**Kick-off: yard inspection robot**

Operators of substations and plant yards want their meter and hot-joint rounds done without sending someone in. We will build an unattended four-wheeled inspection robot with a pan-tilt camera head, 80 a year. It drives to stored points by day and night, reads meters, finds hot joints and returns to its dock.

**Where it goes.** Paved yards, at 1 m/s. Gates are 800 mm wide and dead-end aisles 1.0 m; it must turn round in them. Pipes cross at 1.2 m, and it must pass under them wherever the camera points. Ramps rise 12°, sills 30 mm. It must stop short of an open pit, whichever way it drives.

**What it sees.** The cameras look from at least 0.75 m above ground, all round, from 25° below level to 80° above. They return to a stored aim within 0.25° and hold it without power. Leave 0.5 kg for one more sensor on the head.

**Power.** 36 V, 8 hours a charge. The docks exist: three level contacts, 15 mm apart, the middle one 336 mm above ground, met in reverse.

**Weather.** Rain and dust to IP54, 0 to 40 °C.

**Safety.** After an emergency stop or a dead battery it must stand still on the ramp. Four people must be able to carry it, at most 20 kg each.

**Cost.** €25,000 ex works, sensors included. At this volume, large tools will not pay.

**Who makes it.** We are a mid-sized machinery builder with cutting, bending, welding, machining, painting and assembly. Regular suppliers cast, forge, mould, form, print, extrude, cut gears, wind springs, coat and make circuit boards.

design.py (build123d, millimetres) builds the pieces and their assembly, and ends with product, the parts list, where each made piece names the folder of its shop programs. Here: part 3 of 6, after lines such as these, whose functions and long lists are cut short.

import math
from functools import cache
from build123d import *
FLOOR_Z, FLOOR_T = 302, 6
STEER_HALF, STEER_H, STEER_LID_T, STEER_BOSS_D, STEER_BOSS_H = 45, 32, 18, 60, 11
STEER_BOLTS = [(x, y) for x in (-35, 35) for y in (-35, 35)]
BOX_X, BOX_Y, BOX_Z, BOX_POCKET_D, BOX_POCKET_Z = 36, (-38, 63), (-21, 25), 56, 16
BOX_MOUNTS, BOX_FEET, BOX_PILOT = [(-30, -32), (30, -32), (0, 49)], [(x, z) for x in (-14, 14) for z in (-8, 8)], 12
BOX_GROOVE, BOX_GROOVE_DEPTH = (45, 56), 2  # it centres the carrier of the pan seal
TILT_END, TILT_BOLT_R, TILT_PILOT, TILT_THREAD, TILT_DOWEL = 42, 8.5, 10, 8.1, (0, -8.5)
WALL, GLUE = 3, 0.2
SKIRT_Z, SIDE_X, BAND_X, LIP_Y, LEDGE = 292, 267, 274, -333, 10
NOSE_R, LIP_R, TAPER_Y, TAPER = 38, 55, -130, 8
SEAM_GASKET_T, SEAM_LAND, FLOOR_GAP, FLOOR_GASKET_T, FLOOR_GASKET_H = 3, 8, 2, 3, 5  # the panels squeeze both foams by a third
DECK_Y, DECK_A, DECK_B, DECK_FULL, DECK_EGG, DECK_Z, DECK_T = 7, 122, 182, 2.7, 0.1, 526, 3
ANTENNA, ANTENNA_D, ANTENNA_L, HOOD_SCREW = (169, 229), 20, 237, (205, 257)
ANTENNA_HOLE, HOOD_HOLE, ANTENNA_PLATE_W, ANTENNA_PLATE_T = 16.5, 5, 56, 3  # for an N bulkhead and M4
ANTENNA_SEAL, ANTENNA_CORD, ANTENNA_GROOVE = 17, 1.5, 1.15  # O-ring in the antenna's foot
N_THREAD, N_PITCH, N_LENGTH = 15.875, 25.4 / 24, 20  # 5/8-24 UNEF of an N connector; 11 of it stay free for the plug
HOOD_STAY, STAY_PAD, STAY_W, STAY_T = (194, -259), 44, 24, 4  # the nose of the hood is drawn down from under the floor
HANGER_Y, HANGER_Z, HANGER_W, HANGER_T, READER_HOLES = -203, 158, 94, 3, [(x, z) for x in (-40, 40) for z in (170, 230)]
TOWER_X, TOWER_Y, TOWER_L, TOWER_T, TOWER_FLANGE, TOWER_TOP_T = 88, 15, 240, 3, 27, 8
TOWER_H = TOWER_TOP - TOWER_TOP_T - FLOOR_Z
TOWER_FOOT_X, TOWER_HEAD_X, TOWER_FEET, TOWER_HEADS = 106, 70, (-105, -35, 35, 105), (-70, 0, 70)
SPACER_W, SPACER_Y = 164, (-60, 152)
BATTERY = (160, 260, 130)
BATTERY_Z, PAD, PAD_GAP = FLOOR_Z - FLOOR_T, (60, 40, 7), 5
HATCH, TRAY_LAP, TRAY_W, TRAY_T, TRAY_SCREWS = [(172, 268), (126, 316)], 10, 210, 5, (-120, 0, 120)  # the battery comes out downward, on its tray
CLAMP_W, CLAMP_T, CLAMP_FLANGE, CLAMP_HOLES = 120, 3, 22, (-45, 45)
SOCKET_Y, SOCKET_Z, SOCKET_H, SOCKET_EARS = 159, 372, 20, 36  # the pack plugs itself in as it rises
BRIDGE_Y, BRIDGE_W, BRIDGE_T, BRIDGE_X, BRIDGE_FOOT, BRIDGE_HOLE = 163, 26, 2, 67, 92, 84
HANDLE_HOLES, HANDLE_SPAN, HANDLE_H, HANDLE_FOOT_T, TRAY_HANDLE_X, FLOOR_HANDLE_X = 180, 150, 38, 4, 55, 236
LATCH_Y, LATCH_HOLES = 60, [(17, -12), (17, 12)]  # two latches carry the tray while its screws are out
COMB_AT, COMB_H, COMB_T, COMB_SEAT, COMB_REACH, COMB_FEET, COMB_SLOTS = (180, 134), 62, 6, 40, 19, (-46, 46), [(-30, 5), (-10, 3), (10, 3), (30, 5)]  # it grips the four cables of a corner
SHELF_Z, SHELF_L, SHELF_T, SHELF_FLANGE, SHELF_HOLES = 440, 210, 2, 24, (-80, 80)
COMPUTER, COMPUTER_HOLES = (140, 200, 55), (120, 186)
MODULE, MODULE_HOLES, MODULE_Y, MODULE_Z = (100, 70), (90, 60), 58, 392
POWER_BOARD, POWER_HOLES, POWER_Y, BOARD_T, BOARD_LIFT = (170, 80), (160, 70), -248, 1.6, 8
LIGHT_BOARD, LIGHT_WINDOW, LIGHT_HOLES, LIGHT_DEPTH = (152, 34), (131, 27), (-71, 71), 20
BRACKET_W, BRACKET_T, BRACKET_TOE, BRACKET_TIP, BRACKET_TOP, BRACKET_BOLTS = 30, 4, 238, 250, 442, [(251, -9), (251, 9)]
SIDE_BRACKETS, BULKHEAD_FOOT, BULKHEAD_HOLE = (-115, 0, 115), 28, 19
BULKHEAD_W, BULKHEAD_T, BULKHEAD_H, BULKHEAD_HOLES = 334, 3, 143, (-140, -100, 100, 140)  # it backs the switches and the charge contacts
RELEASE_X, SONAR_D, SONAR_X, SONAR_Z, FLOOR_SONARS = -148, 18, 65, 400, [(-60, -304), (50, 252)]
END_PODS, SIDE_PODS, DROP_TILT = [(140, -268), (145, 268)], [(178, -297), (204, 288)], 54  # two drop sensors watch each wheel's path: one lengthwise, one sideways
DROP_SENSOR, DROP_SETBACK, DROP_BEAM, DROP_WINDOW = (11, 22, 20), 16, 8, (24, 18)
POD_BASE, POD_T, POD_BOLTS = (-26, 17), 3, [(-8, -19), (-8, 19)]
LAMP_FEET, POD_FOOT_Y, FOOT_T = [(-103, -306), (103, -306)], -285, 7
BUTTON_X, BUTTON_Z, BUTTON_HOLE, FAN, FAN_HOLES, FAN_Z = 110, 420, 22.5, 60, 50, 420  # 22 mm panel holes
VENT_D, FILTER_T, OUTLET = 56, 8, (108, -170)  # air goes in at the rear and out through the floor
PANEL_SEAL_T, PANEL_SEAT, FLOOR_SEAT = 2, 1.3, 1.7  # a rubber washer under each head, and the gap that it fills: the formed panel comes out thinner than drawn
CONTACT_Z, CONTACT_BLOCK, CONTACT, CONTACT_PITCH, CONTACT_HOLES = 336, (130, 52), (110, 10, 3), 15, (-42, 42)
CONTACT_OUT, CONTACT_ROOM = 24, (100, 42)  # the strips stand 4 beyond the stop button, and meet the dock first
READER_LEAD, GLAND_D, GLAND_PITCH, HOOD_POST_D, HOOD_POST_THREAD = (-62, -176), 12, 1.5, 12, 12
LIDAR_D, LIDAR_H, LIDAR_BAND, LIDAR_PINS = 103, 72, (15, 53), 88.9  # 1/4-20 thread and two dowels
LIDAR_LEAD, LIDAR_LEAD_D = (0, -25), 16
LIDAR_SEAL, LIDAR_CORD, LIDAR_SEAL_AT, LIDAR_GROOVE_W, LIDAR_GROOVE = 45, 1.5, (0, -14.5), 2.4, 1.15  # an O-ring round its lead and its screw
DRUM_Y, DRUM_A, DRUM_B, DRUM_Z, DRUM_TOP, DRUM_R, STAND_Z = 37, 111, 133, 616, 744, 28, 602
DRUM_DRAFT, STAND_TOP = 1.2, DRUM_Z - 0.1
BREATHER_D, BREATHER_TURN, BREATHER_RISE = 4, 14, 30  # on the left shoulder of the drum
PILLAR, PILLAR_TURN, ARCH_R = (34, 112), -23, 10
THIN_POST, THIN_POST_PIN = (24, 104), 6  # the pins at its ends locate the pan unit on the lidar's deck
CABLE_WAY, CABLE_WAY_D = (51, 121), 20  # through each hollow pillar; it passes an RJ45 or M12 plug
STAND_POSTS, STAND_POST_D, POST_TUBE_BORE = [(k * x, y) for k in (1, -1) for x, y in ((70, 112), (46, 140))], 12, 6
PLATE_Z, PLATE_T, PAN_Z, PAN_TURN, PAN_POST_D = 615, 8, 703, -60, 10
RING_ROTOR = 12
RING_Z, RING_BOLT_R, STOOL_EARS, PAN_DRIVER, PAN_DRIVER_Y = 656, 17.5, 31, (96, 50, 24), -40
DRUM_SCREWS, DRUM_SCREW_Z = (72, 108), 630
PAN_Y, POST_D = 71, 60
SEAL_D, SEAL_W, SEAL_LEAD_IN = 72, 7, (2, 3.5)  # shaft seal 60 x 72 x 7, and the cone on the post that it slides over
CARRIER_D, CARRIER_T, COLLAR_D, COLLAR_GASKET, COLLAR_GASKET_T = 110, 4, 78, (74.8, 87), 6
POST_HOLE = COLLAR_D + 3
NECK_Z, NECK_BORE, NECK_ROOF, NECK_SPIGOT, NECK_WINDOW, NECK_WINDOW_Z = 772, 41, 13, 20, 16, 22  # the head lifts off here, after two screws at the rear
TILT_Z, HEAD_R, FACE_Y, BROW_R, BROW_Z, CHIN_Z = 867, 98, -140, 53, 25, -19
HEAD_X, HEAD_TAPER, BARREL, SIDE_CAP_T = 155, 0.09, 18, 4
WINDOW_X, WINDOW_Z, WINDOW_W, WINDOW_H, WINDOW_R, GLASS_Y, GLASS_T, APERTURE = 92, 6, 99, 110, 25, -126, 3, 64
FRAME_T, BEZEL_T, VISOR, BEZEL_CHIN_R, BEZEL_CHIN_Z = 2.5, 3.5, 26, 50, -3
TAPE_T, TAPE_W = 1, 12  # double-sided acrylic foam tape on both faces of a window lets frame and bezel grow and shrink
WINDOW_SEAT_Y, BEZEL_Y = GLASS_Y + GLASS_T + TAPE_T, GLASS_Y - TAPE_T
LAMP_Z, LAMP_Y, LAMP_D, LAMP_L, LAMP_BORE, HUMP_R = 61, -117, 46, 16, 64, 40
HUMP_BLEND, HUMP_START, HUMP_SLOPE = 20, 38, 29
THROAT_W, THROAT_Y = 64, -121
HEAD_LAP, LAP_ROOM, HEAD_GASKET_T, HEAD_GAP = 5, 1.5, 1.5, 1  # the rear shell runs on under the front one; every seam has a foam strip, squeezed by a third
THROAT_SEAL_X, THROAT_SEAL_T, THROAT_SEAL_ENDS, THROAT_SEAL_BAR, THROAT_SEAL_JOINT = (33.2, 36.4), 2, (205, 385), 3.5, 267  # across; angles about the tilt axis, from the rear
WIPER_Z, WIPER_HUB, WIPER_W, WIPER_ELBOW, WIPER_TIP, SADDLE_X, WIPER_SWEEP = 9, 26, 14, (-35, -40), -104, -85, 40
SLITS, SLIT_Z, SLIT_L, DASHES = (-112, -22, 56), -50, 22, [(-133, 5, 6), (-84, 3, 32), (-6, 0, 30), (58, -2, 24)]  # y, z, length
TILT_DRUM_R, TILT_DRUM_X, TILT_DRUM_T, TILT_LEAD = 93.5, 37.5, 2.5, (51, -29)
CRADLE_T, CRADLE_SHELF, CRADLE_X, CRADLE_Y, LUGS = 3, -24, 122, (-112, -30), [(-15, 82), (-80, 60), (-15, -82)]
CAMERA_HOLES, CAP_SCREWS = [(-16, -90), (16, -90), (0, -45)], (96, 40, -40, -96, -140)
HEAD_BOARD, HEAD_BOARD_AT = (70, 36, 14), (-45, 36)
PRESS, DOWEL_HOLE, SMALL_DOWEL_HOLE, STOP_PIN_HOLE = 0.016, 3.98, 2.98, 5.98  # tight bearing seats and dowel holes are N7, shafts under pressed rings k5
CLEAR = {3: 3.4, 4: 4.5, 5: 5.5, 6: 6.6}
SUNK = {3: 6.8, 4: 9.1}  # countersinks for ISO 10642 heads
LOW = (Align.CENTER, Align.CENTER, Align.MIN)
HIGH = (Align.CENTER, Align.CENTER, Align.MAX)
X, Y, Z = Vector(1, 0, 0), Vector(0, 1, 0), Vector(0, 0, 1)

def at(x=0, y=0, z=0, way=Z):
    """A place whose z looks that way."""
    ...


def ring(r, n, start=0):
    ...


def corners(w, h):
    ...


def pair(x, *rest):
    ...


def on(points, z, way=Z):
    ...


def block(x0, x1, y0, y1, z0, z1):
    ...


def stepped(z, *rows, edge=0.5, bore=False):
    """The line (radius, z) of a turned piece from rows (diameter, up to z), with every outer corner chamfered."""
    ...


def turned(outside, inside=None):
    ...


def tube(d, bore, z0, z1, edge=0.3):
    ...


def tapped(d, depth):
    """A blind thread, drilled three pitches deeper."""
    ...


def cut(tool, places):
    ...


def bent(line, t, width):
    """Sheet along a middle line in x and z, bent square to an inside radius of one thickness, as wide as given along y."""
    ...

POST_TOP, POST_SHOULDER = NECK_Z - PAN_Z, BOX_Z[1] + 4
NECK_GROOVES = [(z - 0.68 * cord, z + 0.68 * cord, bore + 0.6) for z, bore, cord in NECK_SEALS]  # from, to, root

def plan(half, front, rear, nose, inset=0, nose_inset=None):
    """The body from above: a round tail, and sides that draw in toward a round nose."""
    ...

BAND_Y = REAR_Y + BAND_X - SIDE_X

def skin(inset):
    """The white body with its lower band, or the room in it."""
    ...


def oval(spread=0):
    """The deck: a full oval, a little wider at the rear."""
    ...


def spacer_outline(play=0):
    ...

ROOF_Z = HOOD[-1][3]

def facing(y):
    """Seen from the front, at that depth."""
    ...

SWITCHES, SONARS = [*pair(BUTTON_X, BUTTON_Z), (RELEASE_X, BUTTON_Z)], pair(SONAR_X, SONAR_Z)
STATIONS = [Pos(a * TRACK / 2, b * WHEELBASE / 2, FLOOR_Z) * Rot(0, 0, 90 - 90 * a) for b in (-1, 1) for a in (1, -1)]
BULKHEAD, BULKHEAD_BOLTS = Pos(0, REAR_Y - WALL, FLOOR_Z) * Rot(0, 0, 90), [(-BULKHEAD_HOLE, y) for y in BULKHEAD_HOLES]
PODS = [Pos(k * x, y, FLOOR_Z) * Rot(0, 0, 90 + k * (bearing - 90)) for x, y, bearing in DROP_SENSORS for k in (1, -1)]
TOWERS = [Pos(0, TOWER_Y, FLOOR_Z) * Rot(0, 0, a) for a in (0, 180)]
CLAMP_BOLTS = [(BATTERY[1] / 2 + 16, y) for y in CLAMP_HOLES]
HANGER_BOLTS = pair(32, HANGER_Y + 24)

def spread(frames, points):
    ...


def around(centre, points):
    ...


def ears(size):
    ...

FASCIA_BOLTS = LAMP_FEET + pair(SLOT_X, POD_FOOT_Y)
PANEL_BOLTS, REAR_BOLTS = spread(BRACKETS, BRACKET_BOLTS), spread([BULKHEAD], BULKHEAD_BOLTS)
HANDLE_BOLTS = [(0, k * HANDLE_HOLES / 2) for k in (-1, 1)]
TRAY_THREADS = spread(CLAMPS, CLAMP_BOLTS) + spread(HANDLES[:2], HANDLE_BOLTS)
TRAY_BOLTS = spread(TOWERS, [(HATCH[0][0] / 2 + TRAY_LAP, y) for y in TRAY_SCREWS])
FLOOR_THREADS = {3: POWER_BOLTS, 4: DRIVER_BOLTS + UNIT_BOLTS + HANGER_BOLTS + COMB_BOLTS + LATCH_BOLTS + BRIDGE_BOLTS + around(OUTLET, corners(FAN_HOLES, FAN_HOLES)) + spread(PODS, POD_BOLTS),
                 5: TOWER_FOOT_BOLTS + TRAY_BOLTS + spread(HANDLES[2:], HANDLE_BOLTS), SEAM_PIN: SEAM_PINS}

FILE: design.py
def crossed(sizes):
    """Two rectangles across each other, about the battery."""
    with BuildSketch() as s:
        with Locations((0, TOWER_Y)):
            for size in sizes:
                Rectangle(*size)
        fillet(s.vertices(), 4)
    return s.sketch


def floor_outline(spread=0):
    return plan(BAND_X, LIP_Y, BAND_Y, LIP_R, WALL + FLOOR_GAP - spread)


def make_floor_gasket():
    """It runs round the floor's edge, and the panels press on it."""
    with BuildPart() as p:
        extrude(floor_outline(FLOOR_GASKET_T), FLOOR_GASKET_H / 2, dir=Z, both=True)
        extrude(floor_outline(), FLOOR_GASKET_H / 2, dir=Z, both=True, mode=Mode.SUBTRACT)
    return p.part


def make_floor_plate():
    with BuildPart() as p:
        extrude(floor_outline(), FLOOR_T, dir=Z)
        extrude(crossed(HATCH), FLOOR_T, dir=Z, mode=Mode.SUBTRACT)
        with BuildSketch(*(Plane(Pos(0, 0, -FLOOR_Z) * f) for f in PODS)):
            RectangleRounded(*DROP_WINDOW, 3)
        extrude(amount=FLOOR_T, mode=Mode.SUBTRACT)
        for d, points in ((STEER_BOSS_D + 0.6, spread(STATIONS, [(0, 0)])), (CLEAR[5], spread(STATIONS, STEER_BOLTS) + pair(*HOOD_SCREW)), (CLEAR[5], PANEL_BOLTS + REAR_BOLTS + FASCIA_BOLTS + pair(*HOOD_STAY)),
                          (GLAND_D, [READER_LEAD]), (VENT_D, [OUTLET]), (SONAR_D + 0.5, FLOOR_SONARS), *FLOOR_THREADS.items()):
            with Locations(*points):
                Hole(d / 2)
    return p.part


def make_battery_tray():
    with BuildPart() as p:
        extrude(crossed([(TRAY_W, HATCH[0][1] + 2 * TRAY_LAP), [v + 2 * TRAY_LAP for v in HATCH[1]]]), TRAY_T, dir=Z)
        for d, points in ((CLEAR[5], TRAY_BOLTS), (5, TRAY_THREADS)):
            with Locations(*points):
                Hole(d / 2)
    return p.part


def make_cable_comb():
    """It reaches over the driver's sockets, and the cables snap in above their plugs."""
    with BuildPart() as p:
        with BuildSketch(Plane.XY.offset(COMB_H - COMB_T)):
            with Locations((0, COMB_REACH / 2)):
                RectangleRounded(COMB_FEET[1] - COMB_FEET[0] + 14, COMB_REACH + 14, 6)
            for x, d in COMB_SLOTS:
                with Locations((x, COMB_REACH)):
                    Circle(d / 2, mode=Mode.SUBTRACT)
                    Rectangle(0.75 * d, 8, align=(Align.CENTER, Align.MIN), mode=Mode.SUBTRACT)
        extrude(amount=COMB_T)
        with Locations(*((x, 0, COMB_H) for x in COMB_FEET)):
            Cylinder(6, COMB_H, align=HIGH)
            CounterBoreHole(CLEAR[4] / 2, 4, COMB_H - COMB_SEAT, COMB_H)
    return p.part


BRIDGE_H = SOCKET_Z + SOCKET_H - FLOOR_Z + BRIDGE_T / 2
BRIDGE_LINE = [(k * x, z) for k in (-1, 1) for x, z in [(BRIDGE_X, BRIDGE_H), (BRIDGE_X, BRIDGE_T / 2), (BRIDGE_FOOT, BRIDGE_T / 2)][::k]]


def make_socket_bridge():
    """It holds the battery's socket over the hatch."""
    with BuildPart() as p:
        add(bent(BRIDGE_LINE, BRIDGE_T, BRIDGE_W))
        with Locations(*pair(BRIDGE_HOLE, 0, BRIDGE_T), *pair(SOCKET_EARS, SOCKET_Y - BRIDGE_Y, BRIDGE_H + BRIDGE_T / 2)):
            Hole(CLEAR[4] / 2, BRIDGE_T)
    return p.part


BULKHEAD_LINE = [(-BULKHEAD_FOOT, BULKHEAD_T / 2), (-BULKHEAD_T / 2, BULKHEAD_T / 2), (-BULKHEAD_T / 2, BULKHEAD_H)]


def make_bulkhead():
    with BuildPart() as p:
        add(bent(BULKHEAD_LINE, BULKHEAD_T, BULKHEAD_W))
        with Locations(*BULKHEAD_BOLTS):
            Hole(2.7)  # M4 clinch nuts
        with BuildSketch(Plane.YZ):
            for d, points in ((BUTTON_HOLE, SWITCHES), (SONAR_D + 0.5, SONARS)):
                with Locations(*((-x, z - FLOOR_Z) for x, z in points)):
                    Circle(d / 2)
            with Locations((0, CONTACT_Z - FLOOR_Z)):
                RectangleRounded(*CONTACT_ROOM, 4)
            with Locations((0, FAN_Z - FLOOR_Z)):
                RectangleRounded(FAN + 6, FAN + 6, 4)
        extrude(amount=-BULKHEAD_T, mode=Mode.SUBTRACT)
    return p.part


TOWER_LINE = [(TOWER_X + TOWER_FLANGE, TOWER_T / 2), (TOWER_X - TOWER_T / 2, TOWER_T / 2), (TOWER_X - TOWER_T / 2, TOWER_H - TOWER_T / 2), (TOWER_X - TOWER_FLANGE, TOWER_H - TOWER_T / 2)]
MODULE_BOLTS = [q for k in (-1, 1) for q in around((k * MODULE_Y, MODULE_Z - FLOOR_Z), corners(*MODULE_HOLES))]
SHELF_BOLTS = [(y, SHELF_Z + 16 - FLOOR_Z) for y in SHELF_HOLES]
TOWER_WINDOW = (0, TOWER_H - 35)


def make_tower_wall():
    with BuildPart() as p:
        add(bent(TOWER_LINE, TOWER_T, TOWER_L))
        with Locations(*((TOWER_FOOT_X, y, TOWER_T) for y in TOWER_FEET)):
            Hole(CLEAR[5] / 2, 5)
        with Locations(*((TOWER_HEAD_X, y, TOWER_H) for y in TOWER_HEADS)):
            Hole(CLEAR[5] / 2, 5)
        with BuildSketch(Plane.YZ.offset(TOWER_X)):
            with Locations(*MODULE_BOLTS):
                Circle(1.5)
            with Locations(*SHELF_BOLTS):
                Circle(CLEAR[4] / 2)
            with Locations(TOWER_WINDOW, (0, 30)):
                SlotOverall(110, 26)
        extrude(amount=-TOWER_T, mode=Mode.SUBTRACT)
    return p.part


TOWER_HEAD_BOLTS = spread(TOWERS, [(TOWER_HEAD_X, y) for y in TOWER_HEADS])
LIDAR_DOWELS = pair(LIDAR_PINS / 2, 0)
LIDAR_GROOVE_WALLS = [LIDAR_SEAL + LIDAR_CORD + k * LIDAR_GROOVE_W for k in (1, -1)]


def make_tower_top():
    with BuildPart() as p:
        with BuildSketch():
            with Locations((0, (TOWER_Y - TOWER_L / 2 + SPACER_Y[1]) / 2 + 2)):
                RectangleRounded(2 * TOWER_X, SPACER_Y[1] + 4 - TOWER_Y + TOWER_L / 2, 14)
            with Locations((0, 10)):
                RectangleRounded(100, 160, 16, mode=Mode.SUBTRACT)
            with Locations(*pair(*CABLE_WAY)):
                Circle(CABLE_WAY_D / 2, mode=Mode.SUBTRACT)
            with Locations(*TOWER_HEAD_BOLTS, *STAND_POSTS):
                Circle(2.5, mode=Mode.SUBTRACT)
        extrude(amount=TOWER_TOP_T)
    return p.part


def make_deck_spacer():
    with BuildPart() as p:
        with BuildSketch():
            add(spacer_outline())
            with Locations((0, 24)):
                RectangleRounded(104, 132, 16, mode=Mode.SUBTRACT)
            with Locations(*pair(*CABLE_WAY)):
                Circle(CABLE_WAY_D / 2, mode=Mode.SUBTRACT)
            with Locations(*STAND_POSTS):
                Circle(CLEAR[5] / 2, mode=Mode.SUBTRACT)
        extrude(amount=WALL)
    return p.part


def make_deck_plate():
    with BuildPart() as p:
        extrude(oval(), DECK_T, dir=Z)
        for d, points in ((CLEAR[5], STAND_POSTS), (THIN_POST_PIN, pair(*THIN_POST)), (CABLE_WAY_D, pair(*CABLE_WAY)), (LIDAR_LEAD_D, [LIDAR_LEAD]), (6.8, [(0, 0)]), (DOWEL_HOLE, LIDAR_DOWELS)):
            with Locations(*points):
                Hole(d / 2)
        cut(tube(*LIDAR_GROOVE_WALLS, -LIDAR_GROOVE, 0, edge=0), [at(*LIDAR_SEAL_AT, DECK_T)])
    return p.part


CLAMP_LINE = [(BATTERY[1] / 2 + CLAMP_FLANGE + 3, CLAMP_T / 2), (BATTERY[1] / 2 + CLAMP_T / 2, CLAMP_T / 2), (BATTERY[1] / 2 + CLAMP_T / 2, BATTERY[2] + PAD_GAP + CLAMP_T / 2),
              (BATTERY[1] / 2 - CLAMP_FLANGE, BATTERY[2] + PAD_GAP + CLAMP_T / 2)]


def make_battery_clamp():
    with BuildPart() as p:
        add(bent(CLAMP_LINE, CLAMP_T, CLAMP_W))
        with Locations(*on(CLAMP_BOLTS, CLAMP_T)):
            Hole(CLEAR[5] / 2, CLAMP_T)
        with BuildSketch(Plane.YZ.offset(BATTERY[1] / 2)):
            with Locations((0, BATTERY[2] / 2 + 10)):
                RectangleRounded(70, 60, 10)
        extrude(amount=CLAMP_T, mode=Mode.SUBTRACT)
    return p.part


SHELF_X = TOWER_X - TOWER_T - SHELF_T / 2
SHELF_LINE = [(SHELF_X, SHELF_FLANGE), (SHELF_X, SHELF_T / 2), (-SHELF_X, SHELF_T / 2), (-SHELF_X, SHELF_FLANGE)]


def make_computer_shelf():
    with BuildPart() as p:
        add(bent(SHELF_LINE, SHELF_T, SHELF_L))
        with Locations(*on(corners(*COMPUTER_HOLES), SHELF_T), *(at(k * (SHELF_X + 1), y, z + FLOOR_Z - SHELF_Z, X * k) for k in (1, -1) for y, z in SHELF_BOLTS)):
            Hole(2.7, 3)  # M4 clinch nuts
    return p.part


def make_panel_bracket():
    """A rib that stands on the floor, and is bonded to a side panel up to its upper edge."""
    across, toe = facing(TAPER_Y + 1), FLOOR_Z + FOOT_T
    room = across.to_local_coords((skin(WALL + GLUE) & across * Face.make_rect(1200, 1200)).faces()[0])
    with BuildPart() as p:
        with BuildSketch(Plane.XZ):
            Polygon((BRACKET_TOE, FLOOR_Z), (BAND_X, FLOOR_Z), (BAND_X, BRACKET_TOP), (BRACKET_TIP, BRACKET_TOP), (BRACKET_TOE, toe), align=None)
            add(room, mode=Mode.INTERSECT)
        extrude(amount=BRACKET_W / 2, both=True)
        for k in (1, -1):
            with BuildSketch(facing(k * BRACKET_T / 2)):
                add(Pos(-WALL, 0) * room)
                Rectangle(1200, 2 * toe, mode=Mode.SUBTRACT)
            extrude(amount=BRACKET_W, dir=Y * k, mode=Mode.SUBTRACT)
        with Locations(*on(BRACKET_BOLTS, toe)):
            CounterBoreHole(CLEAR[4] / 2, 2.5, 6, FOOT_T)  # M4 inserts
    return p.part


DROP_FACE = Pos(0, 0, -FLOOR_T / 2) * Rot(0, -DROP_TILT, 0) * Pos(0, 0, DROP_SETBACK)

def make_sensor_pod():
    """It shuts a window in the floor, and aims a drop sensor out through it along x."""
    w, h = (v + 2 * GLUE for v in DROP_SENSOR[:2])
    with BuildPart() as p:
        with Locations(DROP_FACE * Pos(0, 0, DROP_SENSOR[2] - 6)):
            Box(w + 2 * POD_T, h + 2 * POD_T, 60, align=HIGH)
        split(bisect_by=Plane.XY)
        with BuildSketch():
            with Locations((sum(POD_BASE) / 2, 0)):
                RectangleRounded(POD_BASE[1] - POD_BASE[0], h + 2 * POD_T, 4)
            SlotCenterPoint((POD_BOLTS[0][0], 0), POD_BOLTS[0], 10)
        extrude(amount=POD_T)
        with Locations(DROP_FACE):
            Box(w, h, DROP_SENSOR[2], align=LOW, mode=Mode.SUBTRACT)
            Box(DROP_BEAM, DROP_WINDOW[1], 60, align=HIGH, mode=Mode.SUBTRACT)
        with Locations(*POD_BOLTS):
            Hole(CLEAR[4] / 2)
    return p.part


HANGER_LINE = [(34, -HANGER_T / 2), (HANGER_T / 2, -HANGER_T / 2), (HANGER_T / 2, HANGER_Z - FLOOR_Z + FLOOR_T)]
HANGER = Pos(0, HANGER_Y, FLOOR_Z - FLOOR_T) * Rot(0, 0, 90)


def make_reader_hanger():
    with BuildPart() as p:
        add(bent(HANGER_LINE, HANGER_T, HANGER_W))
        fillet(p.edges().filter_by(Axis.X).group_by(Axis.Z)[0], 4)
        with Locations(*((y - HANGER_Y, x) for x, y in HANGER_BOLTS)):
            Hole(CLEAR[4] / 2, 4)
        with Locations(*(at(0, x, z - FLOOR_Z + FLOOR_T, -X) for x, z in READER_HOLES)):
            Hole(CLEAR[3] / 2, 4)
    return p.part


HOOD_POST_TOP, ANTENNA_REACH = ROOF_Z - WALL - ANTENNA_PLATE_T, Vector(HOOD_SCREW) - Vector(ANTENNA)
HOOD_POST_L = HOOD_POST_TOP - FLOOR_Z


def make_antenna_plate():
    """Under the hood: it spreads a knock on the antenna, and leads it to the hood's post."""
    half, post = ANTENNA_PLATE_W / 2, ANTENNA_REACH.length
    with BuildPart() as p:
        with BuildSketch() as s:
            Polygon((-half, -half), (12, -half), (post + 12, -12), (post + 12, 12), (12, half), (-half, half), align=None)
            fillet(s.vertices(), 8)
            Circle(ANTENNA_HOLE / 2, mode=Mode.SUBTRACT)
            with Locations((post, 0)):
                Circle(HOOD_HOLE / 2, mode=Mode.SUBTRACT)
        extrude(amount=ANTENNA_PLATE_T)
    return p.part


def make_hood_post():
    with BuildPart() as p:
        Cylinder(HOOD_POST_D / 2, HOOD_POST_L, align=LOW)
        cut(tapped(5, HOOD_POST_THREAD), [at(way=-Z)])
        cut(tapped(4, HOOD_POST_THREAD), [at(z=HOOD_POST_L)])
    return p.part


def board(size, holes):
    with BuildPart() as p:
        with BuildSketch():
            RectangleRounded(*size, 2)
            with Locations(*holes):
                Circle(1.6, mode=Mode.SUBTRACT)
        extrude(amount=BOARD_T)
    return p.part


def make_power_board():
    return board(POWER_BOARD, corners(*POWER_HOLES))


def make_control_board():
    return board(MODULE, corners(*MODULE_HOLES))


def make_light_board():
    return board(LIGHT_BOARD, [(x, 0) for x in LIGHT_HOLES])


def cased(size, holes, d, case, fins=0, sockets=()):
    """A bought unit: a case with fins and sockets, on a base of 2 mm with its fixing holes."""
    with BuildPart() as p:
        with BuildSketch():
            RectangleRounded(*size[:2], 3)
            with Locations(*holes):
                Circle(CLEAR[d] / 2, mode=Mode.SUBTRACT)
        extrude(amount=2)
        with BuildSketch():
            RectangleRounded(*case, 2)
        extrude(amount=size[2])
        if fins:
            with Locations((0, 0, size[2])), GridLocations(case[0] / (fins + 1), 0, fins, 1):
                Box(case[0] / (fins + 1) / 2, case[1] + 2, 10, mode=Mode.SUBTRACT)
        for x, y, z in sockets:
            with Locations((x, y, z)):
                Box(12, 12, 9)
    return p.part


def make_battery():
    with BuildPart() as p:
        Box(*BATTERY, align=LOW)
        fillet(p.edges(), 4)
        y, top = SOCKET_Y - TOWER_Y, SOCKET_Z - BATTERY_Z
        add(block(-30, 30, BATTERY[1] / 2 - 1, y + 9, top - 22, top))  # its plug looks up
        add(block(-26.5, 26.5, y - 6.5, y + 6.5, top - 12.5, top), mode=Mode.SUBTRACT)
    return p.part


def make_battery_socket():
    """It floats on its flange, and its tapered nose finds the pack's plug."""
    with BuildPart() as p:
        Box(52, 12, 12, align=HIGH)
        chamfer(p.edges().group_by(Axis.Z)[0], 2.5)
        add([block(-28, 28, -9, 9, 0.5, SOCKET_H), block(-26, 26, -6, 6, 0, 1), block(-SOCKET_EARS - 6, SOCKET_EARS + 6, -7, 7, SOCKET_H - 8, SOCKET_H)])
        with Locations(*pair(SOCKET_EARS, 0)):
            Hole(2)
    return p.part


def make_handle():
    """It hangs under its plate, along y."""
    with BuildPart() as p:
        with BuildSketch(Plane.YZ) as s:
            Rectangle(HANDLE_SPAN + 10, HANDLE_H, align=(Align.CENTER, Align.MAX))
            Rectangle(HANDLE_SPAN - 10, HANDLE_H - 8, align=(Align.CENTER, Align.MAX), mode=Mode.SUBTRACT)
            fillet([v for v in s.vertices() if v.Y < -1], 10)
        extrude(amount=8, both=True)
        for x, y in HANDLE_BOLTS:
            with Locations((x, y - math.copysign(2, y))):
                Box(16, 20, HANDLE_FOOT_T, align=HIGH)
        with Locations(*HANDLE_BOLTS):
            Hole(CLEAR[5] / 2)
    return p.part


def make_latch_case():
    """x runs outward from the tray's edge, under the floor."""
    with BuildPart() as p:
        add([block(2, 30, -18, 18, -3, 0), block(2, 30, -7, 7, -16, 0)])
        add(block(2, 30, -4.1, 4.1, -13.6, -TRAY_T - 0.4), mode=Mode.SUBTRACT)
        with Locations(*LATCH_HOLES):
            Hole(CLEAR[4] / 2)
    return p.part


def make_latch_bolt():
    """The rising tray pushes it back by its bevel, and a thumb draws it by its tail."""
    with BuildPart() as p:
        with BuildSketch(Plane.XZ):
            Polygon((-7, -TRAY_T - 0.5), (-7, -7), (0, -13.5), (30.1, -13.5), (30.1, -26), (35, -26), (35, -TRAY_T - 0.5), align=None)
        extrude(amount=4, both=True)
    return p.part


def make_sonar():
    """For an 18 mm hole: z points out of the panel."""
    return turned(stepped(-34, (SONAR_D, PANEL_SEAT), (24, 5), edge=0.8))


def make_release_socket():
    """With its cap on."""
    return turned(stepped(-24, (22, PANEL_SEAT), (29, 4), (24, 14), edge=0.8))


def panel_switch(head):
    """For a 22 mm hole: z points out of the panel."""
    with BuildPart() as p:
        add(turned(stepped(-44, (22, PANEL_SEAT), (29, 8), edge=0.8)))
        if head:
            add(turned([(8, 8), (8, 14), (20, 16), (20, 22), (14, 27)]))
        else:
            add(block(-3, 3, -13, 13, 8, 22))
    return p.part


def make_fan():
    with BuildPart() as p:
        with BuildSketch():
            RectangleRounded(FAN, FAN, 4)
            Circle(28, mode=Mode.SUBTRACT)
            Circle(13)
            with PolarLocations(20, 4):
                Rectangle(18, 3)
            with Locations(*corners(FAN_HOLES, FAN_HOLES)):
                Circle(2, mode=Mode.SUBTRACT)
        extrude(amount=15)
    return p.part


def make_air_filter():
    with BuildPart() as p:
        with BuildSketch():
            RectangleRounded(FAN + 4, FAN + 4, 5)
            with Locations(*corners(FAN_HOLES, FAN_HOLES)):
                Circle(CLEAR[4] / 2, mode=Mode.SUBTRACT)
        extrude(amount=FILTER_T)
        with Locations((0, 0, FILTER_T)), GridLocations(0, 6, 1, 7):
            Box(50, 3.5, 8, mode=Mode.SUBTRACT)
    return p.part


def make_antenna():
    groove = [(N_THREAD / 2, ANTENNA_GROOVE), (ANTENNA_D / 2 + 0.1, ANTENNA_GROOVE), (ANTENNA_D / 2 + 0.1, 0)]
    return turned([(N_THREAD / 2, -N_LENGTH), *groove, (ANTENNA_D / 2 + 0.5, 0), (ANTENNA_D / 2 + 0.5, 14), (ANTENNA_D / 2, 15), (ANTENNA_D / 2, ANTENNA_L - 2), (ANTENNA_D / 2 - 2, ANTENNA_L)])


def make_tag_reader():
    with BuildPart() as p:
        add(block(-45, 45, 0, 11, 163, 237))
        with Locations(*(at(x, 0, z, -Y) for x, z in READER_HOLES)):
            Hole(1.5, 8)
    return p.part


# ======== Lidar bay and drum
def drum_outline(inset=0):
    with BuildSketch() as s:
        with Locations((0, DRUM_Y)):
            Ellipse(DRUM_A - inset, DRUM_B - inset)
    return s.sketch


def drum_edge(angle, z):
    """A place on the drum's wall, looking out."""
    c, s = ring(1, 1, angle)[0]
    return at(DRUM_A * c, DRUM_Y + DRUM_B * s, z, Vector(c / DRUM_A, s / DRUM_B, 0).normalized())


def pillar(inset):
    along = X.rotate(Axis.Z, PILLAR_TURN)
    with BuildPart() as p:
        with BuildSketch(Plane((*PILLAR, 0), x_dir=Y.rotate(Axis.Z, PILLAR_TURN), z_dir=along).offset(-40)):
            with BuildLine():
                if inset:
                    Polyline((inset, DECK_Z - 1), (inset, STAND_Z), (90, STAND_Z), (90, DECK_Z - 1), close=True)
                else:
                    RadiusArc((0, STAND_Z - ARCH_R), (-ARCH_R, STAND_Z), -ARCH_R)
                    Polyline((-ARCH_R, STAND_Z), (-ARCH_R, STAND_Z + 1), (90, STAND_Z + 1), (90, DECK_Z), (0, DECK_Z), (0, STAND_Z - ARCH_R))
            make_face()
        extrude(amount=140)
        add(block(PILLAR[0] + inset, 150, 0, 200, 500, 700), mode=Mode.INTERSECT)
        extrude(drum_outline(inset), DRUM_Z, dir=Z, mode=Mode.INTERSECT)
        add(mirror(p.part, Plane.YZ, mode=Mode.PRIVATE))
    return p.part


def make_drum_stand():
    with BuildPart() as p:
        extrude(Pos(0, 0, STAND_Z) * drum_outline(), STAND_TOP - STAND_Z, dir=Z)
        add(pillar(0))
        extrude(Pos(0, 0, STAND_TOP) * drum_outline(WALL + 0.7), 6, dir=Z)
        with BuildPart(mode=Mode.PRIVATE) as lugs:
            with Locations(*(drum_edge(a, DRUM_SCREW_Z - 5) for a in DRUM_SCREWS)):
                Cylinder(11, 14, align=HIGH)
            extrude(Pos(0, 0, STAND_TOP) * drum_outline(WALL + 0.7), 30, dir=Z, mode=Mode.INTERSECT)
        extrude(Pos(0, 0, STAND_Z + WALL) * drum_outline(2 * WALL), 30, dir=Z, mode=Mode.SUBTRACT)
        add(lugs.part)
        add(pillar(WALL), mode=Mode.SUBTRACT)
        with Locations(*on(STAND_POSTS, STAND_Z + 1)):
            Cylinder(STAND_POST_D / 2 + 2.5, PLATE_Z - STAND_Z - 1, align=LOW)
        with Locations(*on(STAND_POSTS, PLATE_Z)):
            Hole(STAND_POST_D / 2 + 0.2, 20)
        with Locations(*on(pair(*THIN_POST), PLATE_Z)):
            Hole(PAN_POST_D / 2 + 0.2, 20)
        with Locations(*on(pair(*CABLE_WAY), PLATE_Z)):
            Hole(CABLE_WAY_D / 2, 20)
        with Locations(*(drum_edge(a, DRUM_SCREW_Z) for a in DRUM_SCREWS)):
            Hole(2, 12)  # M3 inserts
    return p.part


def drum_body(inset, foot=DRUM_Z):
    with BuildPart() as p:
        loft([Pos(0, 0, z) * drum_outline(inset + (z - DRUM_Z) * math.tan(math.radians(DRUM_DRAFT))) for z in (foot, DRUM_TOP - inset)], ruled=True)
        fillet(p.edges().sort_by(Axis.Z)[-1], DRUM_R - inset)
    return p.part


DRUM_SHOULDER = drum_edge(BREATHER_TURN, DRUM_TOP - DRUM_R) * Pos(0, 0, -DRUM_R - (DRUM_TOP - DRUM_R - DRUM_Z) * math.tan(math.radians(DRUM_DRAFT)))
BREATHER = at(*DRUM_SHOULDER.position, DRUM_SHOULDER.z_axis.direction + Z * math.tan(math.radians(BREATHER_RISE))) * Pos(0, 0, DRUM_R)


def make_drum_cover():
    with BuildPart() as p:
        add(drum_body(0))
        add(drum_body(WALL, DRUM_Z - 1), mode=Mode.SUBTRACT)
        with Locations((0, PAN_Y, DRUM_TOP)):
            Hole(POST_HOLE / 2, 5)
        with Locations(BREATHER):
            Hole(BREATHER_D / 2, 5)
        with Locations(*(drum_edge(a, DRUM_SCREW_Z) for a in DRUM_SCREWS)):
            CounterSinkHole(CLEAR[3] / 2, SUNK[3] / 2, 5, 90)
    return p.part


CARRIER_TOP, CARRIER_FOOT = DRUM_TOP - PAN_Z, BOX_Z[1] - BOX_GROOVE_DEPTH + 0.2
CARRIER_OUT = stepped(CARRIER_FOOT, (BOX_GROOVE[1] - 0.04, BOX_Z[1]), (CARRIER_D, BOX_Z[1] + CARRIER_T), (COLLAR_D, CARRIER_TOP))
CARRIER_IN = stepped(CARRIER_FOOT, (BOX_GROOVE[0] + 3, POST_SHOULDER - 1), (POST_D + 2, CARRIER_TOP - SEAL_W), (SEAL_D, CARRIER_TOP), bore=True)


def make_seal_carrier():
    """It is centred on the pan box, and holds the post's seal flush with the top of the drum."""
    with BuildPart() as p:
        add(turned(CARRIER_OUT, CARRIER_IN))
        with Locations(*BOX_MOUNTS):
            Hole(CLEAR[5] / 2, CARRIER_TOP)
    return p.part


def make_collar_gasket():
    """Bonded under the drum cover, it hugs the carrier's collar wherever the cover lies."""
    with BuildPart() as p:
        Cylinder(COLLAR_GASKET[1] / 2, COLLAR_GASKET_T, align=LOW)
        Hole(COLLAR_GASKET[0] / 2)
    return p.part


PAN = Pos(0, PAN_Y, PAN_Z) * Rot(0, 0, PAN_TURN)
PAN_POSTS = spread([PAN], BOX_MOUNTS)
STOOL_BOLTS = pair(STOOL_EARS, PAN_Y)
PAN_DRIVER_BOLTS = around((0, PAN_DRIVER_Y), ears(PAN_DRIVER))
PLATE_TOP = PLATE_Z + PLATE_T
PAN_POST_L = PAN_Z + BOX_Z[0] - PLATE_TOP


def drum_plate_outline():
    with BuildSketch() as s:
        add(drum_outline(2 * WALL + 1))
        with Locations(*(drum_edge(a, 0).position for a in DRUM_SCREWS)):
            Circle(20, mode=Mode.SUBTRACT)  # room for the lugs of the stand
    return s.sketch


def make_drum_plate():
    with BuildPart() as p:
        extrude(drum_plate_outline(), PLATE_T, dir=Z)
        for d, points in ((CLEAR[5], STAND_POSTS + PAN_POSTS), (THIN_POST_PIN, pair(*THIN_POST)), (CABLE_WAY_D, pair(*CABLE_WAY)), (30, [(0, PAN_Y)]), (4, STOOL_BOLTS + PAN_DRIVER_BOLTS)):
            with Locations(*points):
                Hole(d / 2)
    return p.part


def make_stand_post():
    return tube(STAND_POST_D, POST_TUBE_BORE, 0, PLATE_Z - DECK_Z, edge=0)


def make_pan_post():
    return tube(PAN_POST_D, POST_TUBE_BORE, 0, PAN_POST_L, edge=0)


THIN_POST_OUT = stepped(0.5 - DECK_T, (THIN_POST_PIN - 0.08, 0), (PAN_POST_D, PLATE_Z - DECK_Z), (THIN_POST_PIN - 0.08, PLATE_TOP - DECK_Z - 1), edge=0.6)


def make_thin_post():
    with BuildPart() as p:
        add(turned(THIN_POST_OUT))
    return p.part


RING_BOLTS = ring(RING_BOLT_R, 3, 90)


def make_slip_ring_stool():
    h = RING_Z - PLATE_TOP
    with BuildPart() as p:
        add(turned([(25, 0), (25, h)], [(22, 0), (22, h - 8), (11.3, h - 8), (11.3, h)]))
        with BuildSketch():
            SlotOverall(2 * STOOL_EARS + 12, 14)
            Circle(22, mode=Mode.SUBTRACT)
            with Locations(*pair(STOOL_EARS, 0)):
                Circle(CLEAR[4] / 2, mode=Mode.SUBTRACT)
        extrude(amount=4)
        add(block(-12, 12, -30, 30, 0, 18), mode=Mode.SUBTRACT)  # way for the leads
        with Locations(*on(RING_BOLTS, h)):
            Hole(1.15, 9)
    return p.part


def make_slip_ring():
    with BuildPart() as p:
        add(turned(stepped(-22, (22, 0), (44, 2.5), edge=0.3), [(0, -22), (0, -14), (4.05, -14), (4.05, 2.5)]))
        with Locations(*RING_BOLTS):
            Hole(CLEAR[3] / 2, 4)
    return p.part


def make_slip_ring_rotor():
    return tube(8, 0, -13.95, RING_ROTOR)


def make_lidar():
    r = LIDAR_D / 2
    with BuildPart() as p:
        add(turned([(r - 1, 0), (r, 1), (r, 5), (r - 1, 5), (r - 1, 7), (r, 7), (r, LIDAR_BAND[0]), (r - 4, LIDAR_BAND[0]), (r - 4, LIDAR_BAND[1]), (r, LIDAR_BAND[1]), (r, LIDAR_H - 4), (r - 4, LIDAR_H)]))
        with Locations(at(way=-Z)):
            Hole(6.35 / 2, 9)
        with Locations(*on(LIDAR_DOWELS, 0, -Z)):
            Hole(2.03, 6)
    return p.part


# ======== Head
def barrel(inset):
    """Between the head's two sides: they bulge at mid height and draw together toward the rear."""
    with BuildPart() as p:
        for y in (FACE_Y - 30, HEAD_R + 10):
            x, sag = HEAD_X - inset - HEAD_TAPER * (y - FACE_Y), BARREL * (110 / HEAD_R) ** 2
            with BuildSketch(Plane.XZ.offset(-y)):
                with BuildLine():
                    for k in (1, -1):
                        ThreePointArc((k * (x - sag), -110), (k * x, 0), (k * (x - sag), 110))
                        Line((x - sag, k * 110), (sag - x, k * 110))
                make_face()
        loft(ruled=True)
    return p.part


def side_x(y, z):
    return HEAD_X - HEAD_TAPER * (y - FACE_Y) - BARREL * (z / HEAD_R) ** 2


@cache
def head_body(inset):
    """The head from the side, drawn across: a round back about the tilt axis, and tangents to the brow and the chin."""
    r, b, y = HEAD_R - inset, BROW_R - inset, FACE_Y + BROW_R
    with BuildPart() as p:
        with BuildSketch(Plane.YZ.offset(-180)):
            with BuildLine():
                ends = []
                for k, z in ((1, BROW_Z), (-1, CHIN_Z)):
                    a = math.atan2(abs(z), y) - math.acos((HEAD_R - BROW_R) / math.hypot(y, z))
                    ends.append((r * math.cos(a), k * r * math.sin(a)))
                    brow = (y + b * math.cos(a), z + k * b * math.sin(a))
                    Line(ends[-1], brow)
                    RadiusArc(brow, (y - b, z), -k * b)
                ThreePointArc(ends[0], (r, 0), ends[1])
                Line((y - b, BROW_Z), (y - b, CHIN_Z))
            make_face()
        extrude(amount=360, dir=X)
    return p.part


def hump(inset):
    """The swelling over the lamp."""
    return at(0, FACE_Y - 30, LAMP_Z + 2, Y) * Solid.make_cone(HUMP_R + 2 - inset, HUMP_R - 13 - inset, 160)


@cache
def head_skin(inset):
    """The hump is blended in, and ends in a sloping face that starts on the brow."""
    y, z = around((FACE_Y + BROW_R, BROW_Z), ring(BROW_R - inset, 1, 180 - HUMP_START))[0]
    with BuildPart() as p:
        add(head_body(inset))
        add(hump(inset))
        fillet(p.edges(Select.NEW), HUMP_BLEND + inset)
        split(bisect_by=Plane.XY.offset(z))
        split(bisect_by=Plane((0, y, z), z_dir=Y.rotate(Axis.X, -HUMP_SLOPE)))
        add(head_body(inset) & block(-200, 200, -200, 200, -110, z))
    return p.part


def window_outline(inset, y, x=0):
    with BuildSketch(facing(y)) as s:
        with Locations((x, WINDOW_Z)):
            RectangleRounded(WINDOW_W - 2 * inset, WINDOW_H - 2 * inset, WINDOW_R - inset)
    return s.sketch


def on_back(angle, k=1):
    """The place of a screw that holds a side cap: on the round back of the head, or further on along the flat under the chin."""
    chin = math.degrees(math.acos((HEAD_R - BROW_R) / math.hypot(FACE_Y + BROW_R, CHIN_Z)) + math.atan2(CHIN_Z, FACE_Y + BROW_R))
    out = Y.rotate(Axis.X, max(angle, chin))
    _, y, z = out * HEAD_R + X.cross(out) * HEAD_R * math.radians(min(angle - chin, 0))
    return at(k * (side_x(y, z) - SIDE_CAP_T - 10), y, z, out)


def throat():
    """The slot in which the post moves as the head tilts."""
    with BuildPart() as p:
        with BuildSketch(Plane.XY.offset(-110)):
            with Locations((0, THROAT_Y / 2 + 25)):
                SlotOverall(50 - THROAT_Y, THROAT_W, rotation=90)
        extrude(amount=64)
        add(block(-THROAT_W / 2, THROAT_W / 2, 0, 110, -110, 0))
        with Locations(at(0, 60, 0, Y)):
            Cylinder(THROAT_W / 2 + 1, 50, align=LOW)
    return p.part


@cache
def head_shell():
    with BuildPart() as p:
        add(head_skin(0))
        add([head_body(WALL), hump(WALL) & block(-50, 50, LAMP_Y + LAMP_L + 3, 0, 0, 110), throat()], mode=Mode.SUBTRACT)
        add(barrel(SIDE_CAP_T + HEAD_GAP), mode=Mode.INTERSECT)
        with Locations(*(on_back(a, k) for a in CAP_SCREWS for k in (1, -1))):
            CounterSinkHole(CLEAR[3] / 2, SUNK[3] / 2, 5, 90)
    return p.part


LUG_X, LINER_Y = TILT_END + CRADLE_T, -55
WIPER_BOLTS, WIPER_MOTOR_Y = pair(18, WIPER_Z), FACE_Y + 11


def make_head_front():
    with BuildPart() as inside:
        for k in (1, -1):
            with BuildSketch(Plane.YZ.offset(k * (LUG_X + 3))):
                for y, z in LUGS:
                    with Locations((y, z + math.copysign(10, z))):
                        SlotOverall(38, 18, rotation=90)
            extrude(amount=3, both=True)
        with Locations(*(at(x, WIPER_MOTOR_Y, z, Y) for x, z in [*WIPER_BOLTS, (0, WIPER_Z)])):
            Cylinder(7.5, 12, align=HIGH)
        add(head_body(1), mode=Mode.INTERSECT)
    with BuildPart() as rails:  # they carry the throat seal on from the shell to the liner
        for k in (1, -1):
            add(block(*sorted((k * (THROAT_W / 2 + 0.5), k * TILT_DRUM_X)), LINER_Y + GLUE, -36, -100, -60))
        add(head_body(1), mode=Mode.INTERSECT)
        Cylinder(HEAD_R - WALL - 0.1, 100, rotation=(0, 90, 0), mode=Mode.SUBTRACT)
    with BuildPart() as p:
        add(head_shell())
        split(bisect_by=Plane.XZ)
        add(head_body((WALL - GLUE) / 2) & block(-200, 200, 0.3 - HEAD_LAP - LAP_ROOM, 1, -110, 110), mode=Mode.SUBTRACT)
        add([inside.part, rails.part])
        for x in (WINDOW_X, -WINDOW_X):
            extrude(window_outline(0, GLASS_Y + 12, x), 40, dir=-Y, mode=Mode.SUBTRACT)
        with Locations(at(0, LAMP_Y + LAMP_L + 4, LAMP_Z, -Y)):
            Cylinder(LAMP_BORE / 2, 60, align=LOW, mode=Mode.SUBTRACT)
        with Locations(*(at(k * (LUG_X + 6), y, z, X * k) for k in (1, -1) for y, z in LUGS)):
            Hole(CLEAR[4] / 2, 6)
        with Locations(*(at(x, WIPER_MOTOR_Y, z, Y) for x, z in WIPER_BOLTS)):
            Hole(1.15, 9)
        with Locations(at(0, WIPER_MOTOR_Y, WIPER_Z, Y)):
            CounterBoreHole(3.3, 4.6, 2.7, 14)  # O-ring 6 x 2
    return p.part


def make_head_rear():
    with BuildPart() as p:
        add(head_shell())
        add(block(-200, 200, -200, 0, -110, 110) - (head_body((WALL + GLUE) / 2) & block(-200, 200, 0.3 - HEAD_LAP, 1, -110, 110)), mode=Mode.SUBTRACT)
    return p.part


def side_cap():
    with BuildPart() as rim:
        add(head_body(WALL + 0.25) & block(100, 180, GLASS_Y + 18, 110, -110, 110))
        add(barrel(2), mode=Mode.INTERSECT)
        add([head_body(2 * WALL), barrel(SIDE_CAP_T + 5)], mode=Mode.SUBTRACT)
    with BuildPart() as bosses:
        for a in CAP_SCREWS:
            with BuildSketch(Plane(on_back(a).position, x_dir=X, z_dir=on_back(a).z_axis.direction)):
                with Locations((7, 0)):
                    SlotOverall(26, 12)
            extrude(amount=-12)
        add(head_body(WALL + 0.25), mode=Mode.INTERSECT)
        add(barrel(2), mode=Mode.INTERSECT)
    with BuildPart() as p:
        add(head_body(0) & block(100, 180, -200, 200, -110, 110))
        add(barrel(0), mode=Mode.INTERSECT)
        fillet(p.faces().sort_by(Axis.X)[-1].edges(), 2.5)
        add(barrel(SIDE_CAP_T), mode=Mode.SUBTRACT)
        add([rim.part, bosses.part])
        with Locations(*(on_back(a) for a in CAP_SCREWS)):
            Hole(2, 10)  # M3 inserts
        with Locations(*(Pos(side_x(y, SLIT_Z) + 1.8, y, SLIT_Z) * Rot(0, -math.degrees(2 * BARREL * SLIT_Z / HEAD_R**2), 0) for y in SLITS)):
            Cylinder(3.5, SLIT_L, mode=Mode.SUBTRACT)
        for y, z, length in DASHES:
            with Locations(Pos(side_x(y, z), y, z) * Rot(0, 0, math.degrees(HEAD_TAPER))):
                Box(2, length, 1.6, mode=Mode.SUBTRACT)
    return p.part


def make_left_cap():
    return side_cap()


def make_right_cap():
    return mirror(side_cap(), Plane.YZ)


@cache
def cap_gasket():
    """It runs all round the edge of the shells, and the side cap presses on it."""
    over = (HEAD_GASKET_T - HEAD_GAP) / 2
    with BuildPart() as p:
        add(head_body(0.4) & block(100, 180, -200, 200, -110, 110))
        add(barrel(SIDE_CAP_T - over), mode=Mode.INTERSECT)
        add([head_body(WALL - 0.1), barrel(SIDE_CAP_T + HEAD_GAP + over)], mode=Mode.SUBTRACT)
    return p.part


def make_left_cap_gasket():
    return cap_gasket()


def make_right_cap_gasket():
    return mirror(cap_gasket(), Plane.YZ)


LAP_Y, LAP_Z = 0.3 - HEAD_LAP - LAP_ROOM / 2, HEAD_R - WALL + 0.6
LAP_END = side_x(LAP_Y, LAP_Z) - SIDE_CAP_T - HEAD_GAP


def lap_gasket(length):
    """Between the end of the rear shell's tongue and the front shell."""
    with BuildPart() as p:
        Box(length, 1.5 * LAP_ROOM, 1.5)
    return p.part


def throat_seal(start, end, bar):
    """One half of the frame round the slot, bonded into the shell: two arcs and a cross bar, which rub on the shields."""
    with BuildPart() as p:
        for inner, first, last in ((THROAT_SEAL_X[0], start, end), (0, bar, bar + THROAT_SEAL_BAR)):
            with BuildSketch(Plane.XY.rotated((first, 0, 0))):
                with Locations((0, HEAD_R - WALL - THROAT_SEAL_T / 2)):
                    Rectangle(2 * THROAT_SEAL_X[1], THROAT_SEAL_T)
                    if inner:
                        Rectangle(2 * inner, THROAT_SEAL_T, mode=Mode.SUBTRACT)
            revolve(axis=Axis.X, revolution_arc=last - first)
    return p.part


def make_front_throat_seal():
    return throat_seal(THROAT_SEAL_ENDS[0], THROAT_SEAL_JOINT, THROAT_SEAL_ENDS[0])


def make_rear_throat_seal():
    return throat_seal(THROAT_SEAL_JOINT, THROAT_SEAL_ENDS[1], THROAT_SEAL_ENDS[1] - THROAT_SEAL_BAR)


def make_window_frame():
    with BuildPart() as p:
        extrude(window_outline(GLUE, GLASS_Y + GLASS_T + 3), 30, dir=-Y)
        add(head_body(0.6), mode=Mode.INTERSECT)
        extrude(window_outline(FRAME_T, WINDOW_SEAT_Y), 30, dir=-Y, mode=Mode.SUBTRACT)
        with Locations(at(0, GLASS_Y, WINDOW_Z, -Y)):
            Hole(APERTURE / 2, 10)
    return p.part


def make_window():
    with BuildPart() as p:
        extrude(window_outline(FRAME_T + 1, GLASS_Y), GLASS_T, dir=Y)
    return p.part


def make_window_back_tape():
    """A closed ring, which holds the window in its frame and seals it."""
    with BuildPart() as p:
        with BuildSketch():
            add(facing(0).to_local_coords(window_outline(FRAME_T + 1, 0)))
            offset(amount=-TAPE_W, mode=Mode.SUBTRACT)
        extrude(amount=TAPE_T)
    return p.part


def bezel_corners(inset):
    """The two lower corners, which the bezel cuts across."""
    with BuildPart() as p:
        with BuildSketch(facing(GLASS_Y)):
            with Locations((0, BEZEL_CHIN_Z)):
                Rectangle(2 * WINDOW_W, WINDOW_H, align=(Align.CENTER, Align.MAX))
                Circle(BEZEL_CHIN_R - inset, mode=Mode.SUBTRACT)
        extrude(amount=5)
    return p.part


def make_bezel():
    with BuildPart() as visor:
        extrude(window_outline(FRAME_T + 1, GLASS_Y), VISOR, dir=-Y)
        extrude(window_outline(FRAME_T + 1 + BEZEL_T, GLASS_Y), VISOR, dir=-Y, mode=Mode.SUBTRACT)
        with BuildSketch(Plane.YZ):
            Polygon((GLASS_Y, WINDOW_Z + 8), (GLASS_Y - 5, WINDOW_Z + 8), (GLASS_Y - 12, WINDOW_Z + 28), (GLASS_Y - VISOR, WINDOW_Z + 40), (GLASS_Y - VISOR, 70), (GLASS_Y, 70), align=None)
        extrude(amount=60, both=True, mode=Mode.INTERSECT)
    with BuildPart() as opening:
        with BuildSketch(facing(GLASS_Y)):
            with Locations((0, WINDOW_Z - 6)):
                Circle(52)
        extrude(amount=5)
        extrude(window_outline(FRAME_T + 1 + BEZEL_T, GLASS_Y), 5, dir=-Y, mode=Mode.INTERSECT)
        add(bezel_corners(BEZEL_T), mode=Mode.SUBTRACT)
    with BuildPart() as p:
        extrude(window_outline(FRAME_T + 1, GLASS_Y), 5, dir=-Y)
        add([opening.part, bezel_corners(0)], mode=Mode.SUBTRACT)
        add(visor.part)
        split(bisect_by=facing(BEZEL_Y))
    return p.part


def make_window_front_tape():
    """It holds the bezel on the window, and has the outline of the bezel's back."""
    with BuildPart() as p:
        with BuildSketch():
            add(facing(BEZEL_Y).to_local_coords(make_bezel().faces().sort_by(Axis.Y)[-1]))
        extrude(amount=TAPE_T)
    return p.part


def make_lamp_sleeve():
    with BuildPart() as p:
        with Locations(at(0, LAMP_Y + LAMP_L + 3, LAMP_Z, -Y)):
            Cylinder(LAMP_BORE / 2 - GLUE, 50, align=LOW)
        add(head_skin(0.6), mode=Mode.INTERSECT)
        with Locations(at(0, FACE_Y - 5, LAMP_Z, -Y)):
            CounterBoreHole(LAMP_D / 2 + GLUE, LAMP_BORE / 2 - 2.5, LAMP_Y + 3 - FACE_Y + 5, LAMP_Y + LAMP_L - FACE_Y + 5)
            Hole(4, 60)
    return p.part


def make_throat_liner():
    with BuildPart() as p:
        add(block(-TILT_DRUM_X, TILT_DRUM_X, -140, LINER_Y, -100, -38))
        add(head_body(WALL + GLUE), mode=Mode.INTERSECT)
        add(throat(), mode=Mode.SUBTRACT)
        Cylinder(TILT_DRUM_R + 1.5, 100, rotation=(0, 90, 0), mode=Mode.SUBTRACT)
    return p.part


def shield_collar(x0, x1):
    """Round the neck, for its O-ring."""
    with BuildPart() as p:
        with Locations((0, 0, NECK_Z - TILT_Z + NECK_GROOVES[1][1] + 1)):
            Cylinder(POST_D / 2 + 3.5, 20, align=HIGH)
        Cylinder(TILT_DRUM_R - 1, 100, rotation=(0, 90, 0), mode=Mode.INTERSECT)
        add(block(x0, x1, -50, 50, -100, 0), mode=Mode.INTERSECT)
    return p.part


def make_shield_gasket():
    """Between the two halves of the drum."""
    with BuildPart() as p:
        with BuildSketch(Plane.YZ):
            Circle(TILT_DRUM_R - 0.1)
            Circle(TILT_DRUM_R - TILT_DRUM_T, mode=Mode.SUBTRACT)
        extrude(amount=HEAD_GASKET_T / 2, both=True)
        add(shield_collar(-HEAD_GASKET_T / 2, HEAD_GASKET_T / 2))
        with Locations((0, 0, -60)):
            Cylinder(POST_D / 2 + 0.3, 50, align=HIGH, mode=Mode.SUBTRACT)
    return p.part


def tilt_drum(k):
    """One half of the black drum that shuts the slot; it stands on the worm box."""
    face = BOX_Z[k > 0]
    with BuildPart() as p:
        add(shield_collar(*sorted((0, k * TILT_DRUM_X))))
        with Locations(at(way=X * k)):
            add(turned([(TILT_DRUM_R, 0), (TILT_DRUM_R, TILT_DRUM_X - 1), (TILT_DRUM_R - 1, TILT_DRUM_X)], [(TILT_DRUM_R - TILT_DRUM_T, 0), (TILT_DRUM_R - TILT_DRUM_T, TILT_DRUM_X - TILT_DRUM_T), (21, TILT_DRUM_X - TILT_DRUM_T), (21, TILT_DRUM_X)]))
        with Locations(*(at(k * TILT_DRUM_X, y, z, X * k) for y, z in BOX_MOUNTS)):
            Cylinder(7, TILT_DRUM_X - abs(face), align=HIGH)
            CounterBoreHole(CLEAR[5] / 2, 4.7, TILT_DRUM_X - abs(face) - 5, 20)
        with Locations(at(k * TILT_DRUM_X, *TILT_LEAD, X * k)):
            Hole(NECK_WINDOW / 2, 4)
        with Locations((0, 0, -60)):
            Cylinder(POST_D / 2 + 0.3, 50, align=HIGH, mode=Mode.SUBTRACT)
        Box(HEAD_GAP, 200, 200, mode=Mode.SUBTRACT)
    return p.part


def make_left_shield():
    return tilt_drum(1)


def make_right_shield():
    return tilt_drum(-1)


CRADLE_LINE = [(TILT_END + CRADLE_T / 2, 100), (TILT_END + CRADLE_T / 2, CRADLE_SHELF - CRADLE_T / 2), (CRADLE_X, CRADLE_SHELF - CRADLE_T / 2)]
CHEEK = Plane.YZ.offset(TILT_END)
HEAD_BOARD_BOLTS = around(HEAD_BOARD_AT, [(0, z) for z, _ in ears(HEAD_BOARD)])
